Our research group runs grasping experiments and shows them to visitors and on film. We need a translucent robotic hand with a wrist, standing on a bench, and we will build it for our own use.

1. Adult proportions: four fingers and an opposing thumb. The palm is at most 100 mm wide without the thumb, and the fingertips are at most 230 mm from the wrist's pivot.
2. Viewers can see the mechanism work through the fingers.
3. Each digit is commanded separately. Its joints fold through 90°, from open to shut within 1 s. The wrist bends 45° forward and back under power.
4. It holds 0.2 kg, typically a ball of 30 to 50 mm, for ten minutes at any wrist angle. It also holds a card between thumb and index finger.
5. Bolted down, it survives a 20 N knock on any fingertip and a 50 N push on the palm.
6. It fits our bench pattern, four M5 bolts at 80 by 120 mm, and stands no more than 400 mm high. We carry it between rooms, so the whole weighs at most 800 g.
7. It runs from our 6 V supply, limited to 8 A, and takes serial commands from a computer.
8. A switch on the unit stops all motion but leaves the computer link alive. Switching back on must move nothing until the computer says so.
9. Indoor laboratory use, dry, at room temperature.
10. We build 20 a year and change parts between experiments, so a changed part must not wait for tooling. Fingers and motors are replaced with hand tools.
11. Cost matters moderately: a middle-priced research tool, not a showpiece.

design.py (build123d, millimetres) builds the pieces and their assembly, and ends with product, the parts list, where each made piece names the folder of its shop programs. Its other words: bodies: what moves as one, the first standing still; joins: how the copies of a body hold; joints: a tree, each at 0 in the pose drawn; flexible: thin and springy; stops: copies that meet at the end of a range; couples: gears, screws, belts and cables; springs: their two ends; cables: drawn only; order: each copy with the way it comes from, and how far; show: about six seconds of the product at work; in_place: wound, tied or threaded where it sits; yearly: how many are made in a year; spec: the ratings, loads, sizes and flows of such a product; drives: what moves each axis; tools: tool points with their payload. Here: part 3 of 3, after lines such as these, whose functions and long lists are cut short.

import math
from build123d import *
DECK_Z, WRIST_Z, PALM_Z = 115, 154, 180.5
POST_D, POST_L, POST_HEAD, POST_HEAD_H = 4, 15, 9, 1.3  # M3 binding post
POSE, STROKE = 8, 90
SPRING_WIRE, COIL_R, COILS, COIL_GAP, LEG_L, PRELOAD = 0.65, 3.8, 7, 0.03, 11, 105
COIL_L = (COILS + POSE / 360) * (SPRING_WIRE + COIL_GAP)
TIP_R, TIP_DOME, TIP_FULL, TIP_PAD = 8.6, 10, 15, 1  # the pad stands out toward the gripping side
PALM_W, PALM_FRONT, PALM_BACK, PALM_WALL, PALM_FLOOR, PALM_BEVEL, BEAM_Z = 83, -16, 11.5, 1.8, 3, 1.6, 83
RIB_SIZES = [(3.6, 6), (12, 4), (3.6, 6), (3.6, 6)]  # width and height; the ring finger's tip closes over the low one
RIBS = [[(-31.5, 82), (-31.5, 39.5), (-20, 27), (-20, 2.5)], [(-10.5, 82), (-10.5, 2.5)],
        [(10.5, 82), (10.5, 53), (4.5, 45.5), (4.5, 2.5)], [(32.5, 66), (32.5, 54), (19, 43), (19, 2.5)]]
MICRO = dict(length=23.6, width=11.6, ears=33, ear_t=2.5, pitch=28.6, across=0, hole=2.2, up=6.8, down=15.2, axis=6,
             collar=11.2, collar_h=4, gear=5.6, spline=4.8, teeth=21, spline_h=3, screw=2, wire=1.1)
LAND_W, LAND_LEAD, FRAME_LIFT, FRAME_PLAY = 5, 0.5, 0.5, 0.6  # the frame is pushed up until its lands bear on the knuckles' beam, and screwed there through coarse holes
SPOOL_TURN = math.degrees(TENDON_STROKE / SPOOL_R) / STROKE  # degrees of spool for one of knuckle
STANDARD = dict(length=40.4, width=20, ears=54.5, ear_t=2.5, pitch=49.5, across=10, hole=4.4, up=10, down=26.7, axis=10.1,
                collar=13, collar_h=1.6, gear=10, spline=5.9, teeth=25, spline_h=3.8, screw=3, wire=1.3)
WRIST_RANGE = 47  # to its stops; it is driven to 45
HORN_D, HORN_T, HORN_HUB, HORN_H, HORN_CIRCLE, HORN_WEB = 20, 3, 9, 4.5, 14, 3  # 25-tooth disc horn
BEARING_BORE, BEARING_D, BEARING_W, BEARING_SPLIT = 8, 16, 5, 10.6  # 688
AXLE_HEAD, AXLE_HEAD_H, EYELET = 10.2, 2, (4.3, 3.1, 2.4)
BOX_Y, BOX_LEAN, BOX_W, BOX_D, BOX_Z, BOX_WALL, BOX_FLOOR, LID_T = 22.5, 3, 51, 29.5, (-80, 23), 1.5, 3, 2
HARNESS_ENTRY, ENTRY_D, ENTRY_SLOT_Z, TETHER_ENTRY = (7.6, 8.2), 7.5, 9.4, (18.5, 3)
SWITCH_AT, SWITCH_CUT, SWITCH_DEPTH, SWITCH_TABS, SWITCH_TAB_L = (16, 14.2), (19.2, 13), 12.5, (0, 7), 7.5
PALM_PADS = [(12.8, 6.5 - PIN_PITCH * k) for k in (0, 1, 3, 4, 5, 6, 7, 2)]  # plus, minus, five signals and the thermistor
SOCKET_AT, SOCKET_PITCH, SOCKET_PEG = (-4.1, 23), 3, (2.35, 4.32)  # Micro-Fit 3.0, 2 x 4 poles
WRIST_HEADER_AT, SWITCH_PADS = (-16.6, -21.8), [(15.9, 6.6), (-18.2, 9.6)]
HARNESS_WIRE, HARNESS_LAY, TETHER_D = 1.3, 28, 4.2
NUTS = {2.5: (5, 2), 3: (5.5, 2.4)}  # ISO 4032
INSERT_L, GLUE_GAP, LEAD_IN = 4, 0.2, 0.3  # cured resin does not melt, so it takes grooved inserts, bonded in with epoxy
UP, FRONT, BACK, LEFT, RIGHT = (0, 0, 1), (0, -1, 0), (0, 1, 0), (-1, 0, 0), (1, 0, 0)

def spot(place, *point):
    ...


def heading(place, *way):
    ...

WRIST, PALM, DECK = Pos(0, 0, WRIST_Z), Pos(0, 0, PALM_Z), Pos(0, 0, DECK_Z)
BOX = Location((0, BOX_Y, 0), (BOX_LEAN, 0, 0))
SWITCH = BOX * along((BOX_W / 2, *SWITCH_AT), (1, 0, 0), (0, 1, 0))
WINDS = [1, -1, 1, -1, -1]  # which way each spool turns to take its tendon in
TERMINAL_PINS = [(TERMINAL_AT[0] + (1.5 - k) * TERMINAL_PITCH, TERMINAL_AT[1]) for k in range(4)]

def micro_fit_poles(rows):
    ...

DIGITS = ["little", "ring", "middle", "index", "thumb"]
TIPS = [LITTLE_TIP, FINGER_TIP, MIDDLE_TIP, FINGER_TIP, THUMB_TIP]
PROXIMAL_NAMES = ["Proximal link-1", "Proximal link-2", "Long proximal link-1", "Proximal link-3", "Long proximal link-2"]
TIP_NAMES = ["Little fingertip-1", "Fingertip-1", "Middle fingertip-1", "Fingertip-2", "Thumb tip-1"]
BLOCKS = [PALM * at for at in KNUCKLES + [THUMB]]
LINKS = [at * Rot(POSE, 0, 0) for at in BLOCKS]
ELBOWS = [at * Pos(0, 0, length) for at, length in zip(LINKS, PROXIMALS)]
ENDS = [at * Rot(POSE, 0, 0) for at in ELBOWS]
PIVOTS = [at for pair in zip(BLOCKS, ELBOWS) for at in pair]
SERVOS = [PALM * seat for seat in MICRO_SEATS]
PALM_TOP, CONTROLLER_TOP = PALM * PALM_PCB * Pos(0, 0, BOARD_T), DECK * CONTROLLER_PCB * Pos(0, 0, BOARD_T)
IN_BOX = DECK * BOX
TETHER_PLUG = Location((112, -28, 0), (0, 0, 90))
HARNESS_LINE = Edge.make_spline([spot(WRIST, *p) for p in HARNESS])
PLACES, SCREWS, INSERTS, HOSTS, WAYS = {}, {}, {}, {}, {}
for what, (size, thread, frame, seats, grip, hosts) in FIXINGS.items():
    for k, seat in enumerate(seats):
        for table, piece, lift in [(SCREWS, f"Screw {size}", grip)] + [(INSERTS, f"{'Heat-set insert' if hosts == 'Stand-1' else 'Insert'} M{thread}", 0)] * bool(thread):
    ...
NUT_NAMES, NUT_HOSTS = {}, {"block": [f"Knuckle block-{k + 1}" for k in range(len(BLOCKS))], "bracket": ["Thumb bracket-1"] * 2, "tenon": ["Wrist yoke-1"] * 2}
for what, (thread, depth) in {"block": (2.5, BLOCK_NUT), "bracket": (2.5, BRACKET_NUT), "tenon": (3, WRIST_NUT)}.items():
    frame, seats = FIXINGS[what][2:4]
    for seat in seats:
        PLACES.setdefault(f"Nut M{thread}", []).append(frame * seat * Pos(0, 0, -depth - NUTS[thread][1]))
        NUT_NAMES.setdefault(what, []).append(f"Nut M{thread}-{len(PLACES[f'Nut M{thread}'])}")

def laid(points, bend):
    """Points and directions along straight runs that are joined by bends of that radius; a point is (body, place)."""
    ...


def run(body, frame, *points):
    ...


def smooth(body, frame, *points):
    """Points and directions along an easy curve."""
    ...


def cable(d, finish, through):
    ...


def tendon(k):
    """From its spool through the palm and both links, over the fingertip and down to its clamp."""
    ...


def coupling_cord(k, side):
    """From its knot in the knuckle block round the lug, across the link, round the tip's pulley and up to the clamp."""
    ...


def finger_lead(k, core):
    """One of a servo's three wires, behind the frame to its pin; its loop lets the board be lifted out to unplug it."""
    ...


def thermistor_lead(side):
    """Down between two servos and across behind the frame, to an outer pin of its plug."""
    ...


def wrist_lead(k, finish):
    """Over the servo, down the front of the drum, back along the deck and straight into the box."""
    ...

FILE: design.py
TETHER = [(-36, 40.5, -1), (-44, 40.5, -9), (-55, 42, -16), (-63, 52, -25.5), (-49, 67, -37), (-13, 80, -51), (22, 74, -58), (47, 48, -64), (56, 12, -69), (52, -10, -78),
          (58, -24, -100), (76, -28, -111.5)]  # from the deck
HARNESS_COLOURS = ["#d8261c plastic", "black plastic"] + ["#f2cf1d plastic"] * 6


def harness(k):
    """One of eight twisted wires, from its pad on the palm board round the cheek to its pole of the plug."""
    centre, side, through = HARNESS_LINE, Vector(LEFT), []
    steps = round(centre.length / 3.5)
    for step in range(steps + 1):
        place, way = centre.position_at(step / steps), centre.tangent_at(step / steps)
        side = (side - way * side.dot(way)).normalized()
        rate = 2 * math.pi / HARNESS_LAY
        angle, off = rate * centre.length * step / steps - k * 2 * math.pi / 7, HARNESS_WIRE * 1.16 * (k < 7)
        out = side * math.cos(angle) + way.cross(side) * math.sin(angle)
        through.append(["hand" if place.Z > WRIST_Z else "forearm", place + out * off, (way + way.cross(out) * off * rate * (0 < step < steps)).normalized()])
    pad, first, last = spot(PALM_TOP, *PALM_PADS[k], 0), through[0][1], through[-1][1]
    start = laid([("hand", pad), ("hand", Vector(pad.X, first.Y, pad.Z)), ("hand", first)], 4.2)[:-1]
    pole = CONTROLLER_TOP * Pos(*SOCKET_AT, 0) * micro_fit_poles(2)[k]
    over = spot(pole, 0, 25.5, 0)
    end = laid([("forearm", last), ("forearm", over), ("forearm", spot(pole, 0, 15, 0))], 5)[1:]
    return cable(HARNESS_WIRE, HARNESS_COLOURS[k], start + through + end)


def tether():
    """Out of the box's side, round behind the stand and down to the bench."""
    inside = run("forearm", IN_BOX, (-15, *TETHER_ENTRY), (-BOX_W / 2 - 2, *TETHER_ENTRY))
    plug, way = spot(TETHER_PLUG, 0, 16, 2.2), heading(TETHER_PLUG, 0, -1, 0)
    loop = smooth("forearm", DECK, *TETHER)
    return cable(TETHER_D, "black rubber", [*[[*point, Vector(-1, 0, 0)] for point in inside], *loop, ["forearm", plug - way * 8, way], ["forearm", plug, way]])


def tether_core(k, d, finish):
    pole = (IN_BOX.inverse() * CONTROLLER_TOP * Pos(*TERMINAL_PINS[k], 3.1)).position
    y, z = TETHER_ENTRY[0] + (k // 2 - 0.5) * 1.6, TETHER_ENTRY[1] + (k % 2 - 0.5) * 1.6
    return cable(d, finish, laid(run("forearm", IN_BOX, (-15, y, z), (-8.5 + k % 2 * 1.8, y, z), (-8.5 + k % 2 * 1.8, y - 1, -8), (pole.X, pole.Y, -15), pole), 5.5))


def switch_wire(k):
    tab = (IN_BOX.inverse() * DECK * SWITCH * Pos(SWITCH_TABS[k], 0, -SWITCH_DEPTH - SWITCH_TAB_L)).position
    pad = (IN_BOX.inverse() * CONTROLLER_TOP * Pos(*SWITCH_PADS[k], 0)).position
    level = tab.Y + 1
    return cable(1.7, "#d8261c plastic", laid(run("forearm", IN_BOX, tab, (-1, tab.Y, tab.Z), (-1, level, -14), (pad.X, level, pad.Z), pad), 6))


# ---------------------------------------------------------------- the product
CLEAR, FROSTED, MILKY = "clear", "frosted clear plastic", "#f1f0f4 translucent plastic"
HEADER_NAME = "pin strip, 3 square pins at 2.54 mm, straight, 3 A"
MICRO_NAME, STANDARD_NAME = "hobby servo micro 12.7 g, digital, metal gears, 270 deg, 23.6 x 11.6 x 29, 0.30 N m at 6 V (0.37 at 7.4 V)", "hobby servo standard 55 g, metal gears, 1.3 N m"
POST_NAME, SWITCH_NAME = "binding post M3, barrel 4 x 15, slotted heads 9", "rectangular rocker switch 21 x 15, cut-out 19.2 x 13, 1-pole, 10 A"


def printed(folder, finish):
    return {"folder": folder, "material": "resin", "finish": finish}


def bought(name, material, finish, grams, threads=None):
    return {"bought": name, "material": material, "finish": finish, "grams": grams, **({"threads": threads} if threads else {})}


def thread(male, d, pitch, start, end, x=0.0, y=0.0):
    return {"male": male, "d": d, "pitch": pitch, "from": [x, y, start], "to": [x, y, end]}


def output_thread(s, pitch):
    top = s["up"] + s["collar_h"] + s["spline_h"]
    return [thread(False, s["screw"], pitch, top, top - s["spline_h"] - 1)]


def numbered(piece, numbers):
    return [f"{piece}-{n}" for n in numbers]


def pivot_parts(j):
    return [f"Post barrel-{j + 1}", f"Post screw-{j + 1}"]


def header_parts(n):
    return [f"Servo header-{n}", *numbered("Header pin", range(3 * n - 2, 3 * n + 1))]


def fixings(*whats):
    return [name for what in whats for name in SCREWS[what] + INSERTS.get(what, []) + NUT_NAMES.get(what, [])]


def put(names, way, travel):
    return {"put": [names] if isinstance(names, str) else names, "from": [round(v, 4) for v in way], "travel": travel}


def drive_in(names, travel=14):
    return [put(name, WAYS[name], travel) for name in names]


def with_inserts(piece):
    return [{"put": [piece]}, *drive_in([name for name, host in HOSTS.items() if host == piece], 8)]


def digit_steps(k):
    """The cords are knotted into the block first, and threaded through each link as it is fitted."""
    steps = [{"put": [f"Knuckle block-{k + 1}"]}, put(NUT_NAMES["block"][k], heading(BLOCKS[k], -1, 0, 0), 14)]
    bushed = {"group": f"{PROXIMAL_NAMES[k]} with its bush", "steps": [{"put": [PROXIMAL_NAMES[k]]}, put(f"Knuckle bush-{k + 1}", heading(LINKS[k], 1, 0, 0), 14)]}
    sprung = {"group": f"{TIP_NAMES[k]} with its spring", "steps": [*with_inserts(TIP_NAMES[k]), put(f"Return spring-{k + 1}", heading(ENDS[k], 0, 0, -1), 22)]}
    for j, link in enumerate((bushed, sprung), 2 * k):
        (barrel, screw), at = pivot_parts(j), PIVOTS[j]
        steps += [link, put(f"@{link['group']}", heading(at, 0, 0, 1), 25), put(barrel, heading(at, 1, 0, 0), 20), put(screw, heading(at, -1, 0, 0), 10)]
    return [{"group": DIGITS[k], "steps": steps + drive_in([SCREWS["anchor"][k]])},
            put(f"@{DIGITS[k]}", heading(BLOCKS[k], 0, 0, 1), 30), *drive_in([SCREWS["block"][k]], 25)]


def hinge(name, on, moves, at, axis, limits):
    return {"name": name, "type": "hinge", "on": on, "moves": moves, "at": list(at), "axis": list(axis), **({"range": limits} if limits else {})}


def grasp(*angles, **others):
    return {**{f"{name} knuckle": angle for name, angle in zip(DIGITS, angles)}, **others}


OUT_OF_BOX = heading(BOX, 0, 1, 0)
FLEX = [-POSE, STROKE - POSE]
GRASP_AT = (10, -40, 80)  # under the middle finger, where the tips reach over a ball of 30 to 55 mm and press it on the palm's ribs
KNOCK, PUSH = 20, 50  # newtons on a fingertip and on the palm, with the stand bolted down
bodies = {"forearm": ["Stand-1"], "rocker": ["Switch rocker-1"], "hand": [
    "Wrist yoke-1", "Idler cheek-1", "Stub axle-1", "Cheek cap-1", "Wrist servo output-1", "Wrist horn-1", "Bearing inner ring-1", "Palm-1", "Palm cover-1", "Thumb bracket-1", "Servo frame-1", "Palm board-1", "Cable tie-3",
    "Thermistor-1", *[name for piece in ("Finger servo case", "Knuckle block") for name in numbered(piece, range(1, 6))], *[name for n in range(1, 7) for name in [*header_parts(n), f"Servo plug-{n}"]],
    *[name for k in range(5) for name in pivot_parts(2 * k)], *fixings("block", "bracket", "frame", "ears", "palm board", "cover", "tenon", "cap", "idler", "axle", "horn", "spline")]}
joints = [hinge("wrist", "forearm", "hand", WRIST.position, RIGHT, [-WRIST_RANGE, WRIST_RANGE]),
          {**hinge("stop switch", "forearm", "rocker", spot(DECK * SWITCH, 0, 0, 1), heading(SWITCH, 0, 1, 0), [-20, 0]), "holds_by": ["Switch rocker-1", "Switch housing-1"]}]
drives = [{"joint": "wrist", "by": ["Wrist servo case-1", "Wrist servo output-1"], "rated": 0.43, "peak": 1.3, "speed": 300}]
stops = [{"joint": "wrist", "at": side * WRIST_RANGE, "between": ["Wrist yoke-1", "Wrist housing-1"]} for side in (-1, 1)]  # a push that overcomes the servo ends here
couples, springs = [], []

for k, name in enumerate(DIGITS):
    bodies[f"{name} proximal"] = [PROXIMAL_NAMES[k], f"Knuckle bush-{k + 1}", *pivot_parts(2 * k + 1), f"Return spring-{k + 1}"]
    bodies[f"{name} tip"] = [TIP_NAMES[k], SCREWS["anchor"][k], INSERTS["anchor"][k]]
    bodies[f"{name} spool"] = [f"Finger servo output-{k + 1}", f"Spool-{k + 1}", SCREWS["spool"][k]]
    pivot = heading(BLOCKS[k], 1, 0, 0)
    joints += [hinge(f"{name} knuckle", "hand", f"{name} proximal", BLOCKS[k].position, pivot, FLEX),
               hinge(f"{name} middle joint", f"{name} proximal", f"{name} tip", ELBOWS[k].position, pivot, FLEX),
               hinge(f"{name} spool", "hand", f"{name} spool", SERVOS[k].position, FRONT, None)]
    # The crossed cords keep the two angles equal, so that a digit has one freedom, which its tendon sets.
    couples += [{"follows": f"{name} middle joint", "drive": f"{name} knuckle", "ratio": 1, "cable": True},
                {"follows": f"{name} spool", "drive": f"{name} knuckle", "ratio": WINDS[k] * SPOOL_TURN, "cable": True}]
    # 17 N of tendon, 42 at stall through the fuse, less a tenth for friction, on its least arms of 6 mm at each joint, less the spring
    drives.append({"joint": f"{name} knuckle", "by": [f"Finger servo case-{k + 1}", f"Finger servo output-{k + 1}"], "rated": 0.16, "peak": 0.43, "speed": 150})
    stops += [{"joint": f"{name} knuckle", "at": -POSE, "between": [PROXIMAL_NAMES[k], f"Knuckle block-{k + 1}"]},
              {"joint": f"{name} middle joint", "at": -POSE, "between": [TIP_NAMES[k], PROXIMAL_NAMES[k]]}]
    springs.append({"copy": f"Return spring-{k + 1}", "from": [f"{name} proximal", list(spot(ELBOWS[k], -COIL_L / 2, COIL_R, -LEG_L))], "to": [f"{name} tip", list(spot(ENDS[k], COIL_L / 2, COIL_R, LEG_L))]})

product = {
    "name": "Five-finger tendon hand with wrist",
    "yearly": 20,
    "pieces": {
        "Stand": {"folder": "stand", "material": "PETG", "finish": "black plastic"},
        "Forearm socket": printed("forearm_socket", FROSTED),
        "Box lid": printed("box_lid", FROSTED),
        "Wrist housing": printed("wrist_housing", FROSTED),
        "Wrist side block": printed("wrist_side_block", MILKY),
        "Wrist yoke": printed("wrist_yoke", MILKY),
        "Idler cheek": printed("idler_cheek", MILKY),
        "Cheek cap": printed("cheek_cap", MILKY),
        "Palm": printed("palm", MILKY),
        "Palm cover": printed("palm_cover", MILKY),
        "Servo frame": {"folder": "servo_frame", "material": "PETG", "finish": "white plastic"},
        "Thumb bracket": printed("thumb_bracket", CLEAR),
        "Knuckle block": printed("knuckle_block", CLEAR),
        "Proximal link": printed("proximal_link", CLEAR),
        "Long proximal link": printed("long_proximal_link", CLEAR),
        "Little fingertip": printed("little_tip", CLEAR),
        "Fingertip": printed("finger_tip", CLEAR),
        "Middle fingertip": printed("middle_tip", CLEAR),
        "Thumb tip": printed("thumb_tip", CLEAR),
        "Spool": {"folder": "spool", "material": "acetal (POM)", "finish": "white plastic"},
        "Stub axle": {"folder": "stub_axle", "material": "aluminium 6061-T6", "finish": "aluminium", "threads": [thread(False, 3, 0.5, BEARING_W + AXLE_HEAD_H, 0)]},
        "Return spring": {"folder": "return_spring", "material": "spring steel", "finish": "steel", "flexible": True},
        "Palm board": {"folder": "palm_board", "material": "FR4", "finish": "#c8322b plastic"},
        "Controller board": {"folder": "controller_board", "material": "FR4", "finish": "green plastic"},
        "Finger servo case": bought(MICRO_NAME, "pa6, glass-filled", "#35477d plastic", 12),
        "Finger servo output": bought(MICRO_NAME, "brass", "brass", 0.69, output_thread(MICRO, 0.4)),
        "Wrist servo case": bought(STANDARD_NAME, "pa6, glass-filled", "#1c2238 plastic", 53.8),
        "Wrist servo output": bought(STANDARD_NAME, "brass", "brass", 1.2, output_thread(STANDARD, 0.5)),
        "Wrist horn": bought("servo disc horn 20 mm, 25 teeth, 4 x M3", "aluminium", "aluminium", 2,
                             [thread(False, 3, 0.5, HORN_H, HORN_H - HORN_T, *list(spot(Rot(0, 0, 90 * k), HORN_CIRCLE / 2, 0, 0))[:2]) for k in range(4)]),
        "Servo eyelet": bought("brass spacer sleeve 4.3 x 3.1 x 2.4", "brass", "brass", 0.14),
        "Knuckle bush": bought("plain brass bush 4 x 6 x 8", "brass", "brass", 1),
        "Bearing outer ring": {"bought": "BEARING 688"},
        "Bearing inner ring": {"bought": "BEARING 688"},
        "Post barrel": bought(POST_NAME, "steel", "#5b4634 paint", 1.5, [thread(False, 3, 0.5, -POST_L, 8 - POST_L)]),
        "Post screw": bought("binding post screw M3 x 5, slotted head 9, with a thread-locking patch", "steel", "#5b4634 paint", 0.8, [thread(True, 3, 0.5, 0, -5)]),
        "Screw M2.5x5 washer head": bought("washer-head screw M2.5 x 5, cross recess, head 6.5", "steel", "blackened steel", 0.5, [thread(True, 2.5, 0.45, 0, -5)]),
        "Thermistor": bought("NTC thermistor 10 k, film type 3.6 x 7 x 0.5, with leads", "pet", "#c98a2b plastic", 0.05),
        "Servo header": bought(HEADER_NAME, "pa6, glass-filled", "black plastic", 0.06),
        "Header pin": bought(HEADER_NAME, "brass", "brass", 0.04),
        "Servo plug": bought("servo plug, 3 poles, 2.54 mm, 3 A", "pa66", "black plastic", 0.4),  # not keyed on an open pin strip; plus is the middle pin, so a reversed plug harms nothing
        "Harness socket": bought("Micro-Fit 3.0 header, 2 x 4 poles, right angle, 8.5 A", "pa66", "black plastic", 1.6),
        "Harness plug": bought("Micro-Fit 3.0 plug, 2 x 4 poles, 8.5 A", "pa66", "black plastic", 1.5),
        "Tether plug": bought("Micro-Fit 3.0 plug, 4 poles, 8.5 A, to a 6 V bench supply and a serial port", "pa66", "black plastic", 1),
        "Terminal block": bought("terminal block, 4 poles, pcb 3.5 mm, 1.5 mm2, 17 A", "pa66", "green plastic", 2),
        "Switch housing": bought(SWITCH_NAME, "pa66", "black plastic", 3),
        "Switch rocker": bought(SWITCH_NAME, "pa66", "red plastic", 1),
        "Grommet": bought("rubber grommet for an 8 mm hole, 8 x 5, 1.5 mm panel", "silicone", FROSTED, 0.4),
        "Cable tie": {**bought("cable tie 2.5 x 100, nylon, 80 N", "pa66", "white plastic", 0.1), "flexible": True},
        **{f"Screw {size}": {"bought": f"ISO7045 {size}"} for size in ("M2x4", "M2x5", "M2.5x5", "M2.5x6", "M2.5x8", "M2.5x10", "M2.5x12", "M3x5", "M3x6", "M3x8", "M3x10", "M3x12")},
        **{f"Nut M{size}": {"bought": f"ISO4032 M{size}"} for size in NUTS},
        "Screw 2x8": {"bought": "TAPPING 2x8"},
        "Screw M3x8 countersunk": {"bought": "ISO10642 M3x8"},
        **{f"Insert M{size}": bought(f"bond-in threaded insert M{size} x {INSERT_L}, knurled and grooved", "brass", "brass", 0.06 * size, [thread(False, size, pitch, 0, -INSERT_L)])
           for size, pitch in ((2, 0.4), (2.5, 0.45), (3, 0.5))},
        "Heat-set insert M3": {"bought": f"INSERT M3x{INSERT_L}"},
    },
    "bodies": bodies,
    "joins": [*[[name, host, "press" if host == "Stand-1" else "glue"] for name, host in HOSTS.items()],  # the stand's inserts are melted in
              *[[nut, host, "glue"] for what, hosts in NUT_HOSTS.items() for nut, host in zip(NUT_NAMES[what], hosts)],
              *[[f"Knuckle bush-{k + 1}", link, "glue"] for k, link in enumerate(PROXIMAL_NAMES)],
              ["Bearing inner ring-1", "Stub axle-1", "press"], ["Thermistor-1", "Finger servo case-3", "glue"],
              *[[pin, "Palm board-1" if n < 7 else "Controller board-1", "solder"] for n in range(1, 8) for pin in header_parts(n)[1:]],
              *[[f"Servo plug-{n}", pin, "press"] for n in range(1, 8) for pin in header_parts(n)[1:]],  # spring contacts, pulled off by hand
              ["Harness socket-1", "Controller board-1", "solder"], ["Terminal block-1", "Controller board-1", "solder"],
              ["Harness plug-1", "Harness socket-1", "press"],  # spring contacts and a latch
              ["Switch housing-1", "Forearm socket-1", "snap"], ["Grommet-1", "Forearm socket-1", "snap"]],  # the grommet is soft and squeezed in
    "joints": joints,
    "stops": stops,
    "couples": couples,
    "springs": springs,
    "drives": drives,
    "tools": [{"on": "Palm cover-1", "at": list(spot(PALM, *GRASP_AT)), "payload_kg": 0.2}],
    # Supply: 6 V from a bench supply that limits at 8 A, on the tether's red and black cores to the terminal block. The other two cores are the serial line.
    # Servo rail, 6 V: behind a transistor that the Nano switches, and behind the stop switch (10 A, two red wires), with 1000 uF. It draws 7.5 A at most, and splits into two fused branches.
    # The tether's supply cores and the switch wires are 0.5 mm2, the harness 0.34 mm2 with thin walls; they bear the supply's 8 A.
    # Logic rail, 5 V, 50 mA: from before both, through a resettable fuse, a diode and a regulator, to the Nano. The switch stops the drives and leaves the logic running.
    # Stop: a divider gives the Nano the servo rail. When that falls, it turns the transistor off, ends the pulses and drops the move; a reset leaves it off too.
    # Switching back on therefore moves nothing. Only the host's command to arm restores the rail: the fingers then open, and the wrist is eased back by sparse pulses under its sensed current.
    # Wrist servo (2.5 A; its own driver and potentiometer): a shunt with its amplifier, a resettable fuse, and a three-wire lead to the controller board.
    # The Nano cuts the rail after 1 s above 1.5 A, and sets the wrist upright when its mean over 5 minutes passes 0.3 A. The fuse trips at 1.95 A; a stall draws 2.2 A through it.
    # Hand: a 5 A fuse and a shunt with its amplifier; the twisted harness feeds the palm board with red, black, five yellow signal wires and a sixth for the thermistor.
    # Five finger servos (1 A each; their own drivers and potentiometers): three-wire leads to the palm board, each behind a resettable fuse that trips at 0.75 A; a stall draws 0.82 A or more through it.
    # The Nano steps the fingers in turn and stops each when it has added 0.33 A, its rated torque. It then backs the set-point off to 0.1 A, and the gears' friction keeps the grip on 3 W in all.
    # Thermistor, on the warmest finger servo: two wires to the palm board. At 60 C the Nano warns the host and lets the grip go; the frame softens at 70.
    # The first five cables are the tendons: braided polyethylene line, 355 N. The next ten are the coupling cords: braided aramid, which does not creep, 400 N against 70 at stall.
    "cables": [*map(tendon, range(5)), *[coupling_cord(k, side) for k in range(5) for side in (-1, 1)],
               *[finger_lead(k, core) for k in range(5) for core in range(3)], *map(thermistor_lead, (-1, 1)), *map(harness, range(8)),
               *[wrist_lead(k, HARNESS_COLOURS[colour]) for k, colour in enumerate((2, 0, 1))], tether(),
               *[tether_core(k, d, finish) for k, (d, finish) in enumerate([(1.6, HARNESS_COLOURS[0]), (1.6, HARNESS_COLOURS[1]), (1, "white plastic"), (1, "green plastic")])],
               *map(switch_wire, range(2))],
    "order": [
        *with_inserts("Stand-1"),
        {"group": "socket", "steps": [*with_inserts("Forearm socket-1"), put("Grommet-1", LEFT, 10),
                                      put(["Switch housing-1", "Switch rocker-1"], RIGHT, 25)]},
        put("@socket", heading(BOX, 0, 0, 1), 95), *drive_in(SCREWS["stand"], 35),
        {"group": "controller", "steps": [{"put": ["Controller board-1"]}, put(["Harness socket-1", "Terminal block-1"], OUT_OF_BOX, 10), put(header_parts(7), OUT_OF_BOX, 10)]},
        put("@controller", OUT_OF_BOX, 35), *drive_in(SCREWS["controller"], 30),
        {"group": "wrist", "steps": [*with_inserts("Wrist housing-1"), put(["Wrist servo case-1", "Wrist servo output-1"], LEFT, 45),
                                     put(numbered("Servo eyelet", range(1, 5)), LEFT, 20), *drive_in(SCREWS["wrist servo"], 20),
                                     put("Wrist side block-1", LEFT, 15), *drive_in(SCREWS["side block"], 35)]},
        put("@wrist", UP, 45), *drive_in(SCREWS["strap"]),  # its plug goes through the box's floor just before it is set down
        put("Wrist horn-1", LEFT, 15), *drive_in(SCREWS["spline"]),
        {"group": "yoke", "steps": [*with_inserts("Wrist yoke-1"), put(NUT_NAMES["tenon"], FRONT, 8)]}, put("@yoke", LEFT, 60), *drive_in(SCREWS["horn"]),
        {"group": "axle", "steps": [{"put": ["Stub axle-1"]}, put(["Bearing outer ring-1", "Bearing inner ring-1"], LEFT, 8)]},
        {"group": "idler", "steps": [{"put": ["Idler cheek-1"]}, put("@axle", LEFT, 15), *drive_in(SCREWS["axle"])]},
        put("@idler", RIGHT, 15), *drive_in(SCREWS["idler"]), put("Cheek cap-1", LEFT, 10), *drive_in(SCREWS["cap"]),
        {"group": "hand", "steps": [
            *with_inserts("Palm-1"),
            {"group": "drives", "steps": [{"put": ["Servo frame-1"]}, *[put([f"Finger servo case-{n}", f"Finger servo output-{n}"], BACK, 20) for n in range(1, 6)],
                                          *drive_in(SCREWS["ears"], 25), put("Thermistor-1", BACK, 15), put(numbered("Spool", range(1, 6)), FRONT, 8), *drive_in(SCREWS["spool"])]},
            {"put": ["@drives"], "path": [[0, 0, -FRAME_LIFT], [0, -40, 0]]}, *drive_in(SCREWS["frame"], 30),
            {"group": "palm board", "steps": [{"put": ["Palm board-1"]}, *[put(header_parts(n), BACK, 8) for n in range(1, 7)], put(numbered("Servo plug", range(1, 7)), BACK, 10)]},
            put("@palm board", FRONT, 25), *drive_in(SCREWS["palm board"]), {"put": ["Cable tie-3"], "in_place": "tied"},
            *[step for k in range(4) for step in digit_steps(k)],
            {"group": "thumb on its bracket", "steps": [{"put": ["Thumb bracket-1"]}, put(NUT_NAMES["bracket"], LEFT, 12), *digit_steps(4)]},
            put("@thumb on its bracket", FRONT, 20), *drive_in(SCREWS["bracket"], 35),
            {"group": "cover", "steps": with_inserts("Palm cover-1")}, put("@cover", FRONT, 90), *drive_in(SCREWS["cover"])]},
        put("@hand", UP, 15), *drive_in(SCREWS["tenon"], 20),
        put("Servo plug-7", OUT_OF_BOX, 25), {"put": ["Harness plug-1"], "path": [list(heading(BOX, 0, 0, 7.5)), list(heading(BOX, 0, 30, 0))]},
        {"put": ["Cable tie-1", "Cable tie-2"], "in_place": "tied"}, put("Tether plug-1", UP, 10),
        put("Box lid-1", OUT_OF_BOX, 30), *drive_in(SCREWS["skirt"] + SCREWS["lid"])],
    "show": [{"move": grasp(-POSE, -POSE, -POSE, -POSE, -POSE, wrist=-30), "seconds": 0.8},
             {"move": grasp(65, 45, 25, 5, -POSE), "seconds": 0.7},
             {"move": grasp(72, 72, 72, 72, 35, wrist=0), "seconds": 0.9},
             {"move": {"wrist": 40}, "seconds": 0.9},
             {"move": grasp(78, 78, 78, -POSE, 45, wrist=-20), "seconds": 1},
             {"move": grasp(10, 10, 15, 25, 10, wrist=0), "seconds": 0.7},
             {"move": grasp(5, 10, 20, 59.5, 38), "seconds": 0.7},
             {"move": {"wrist": 25}, "seconds": 0.6},
             {"move": grasp(20, 25, 35, 35, 25, wrist=0), "seconds": 0.6},
             {"move": grasp(60, 50, 46, 50.5, 43.5), "seconds": 0.7},
             {"move": {"wrist": -30}, "seconds": 0.6},
             {"move": grasp(0, 0, 0, 0, 0, wrist=0), "seconds": 1}],
    "spec": {"grams": 700,
             "volts": 6, "watts": 45,
             "loads": [*[{"on": TIP_NAMES[k], "newtons": KNOCK, "way": list(heading(ENDS[k], *way)), "at": list(spot(ENDS[k], 0, 0, TIPS[k] - TIP_DOME))} for k in (2, 4) for way in (BACK, RIGHT)],
                       {"on": "Palm cover-1", "newtons": PUSH, "way": BACK, "at": list(spot(PALM, RIBS[1][0][0], PALM_FRONT - RIB_SIZES[1][1], BEAM_Z / 2))}]},
}
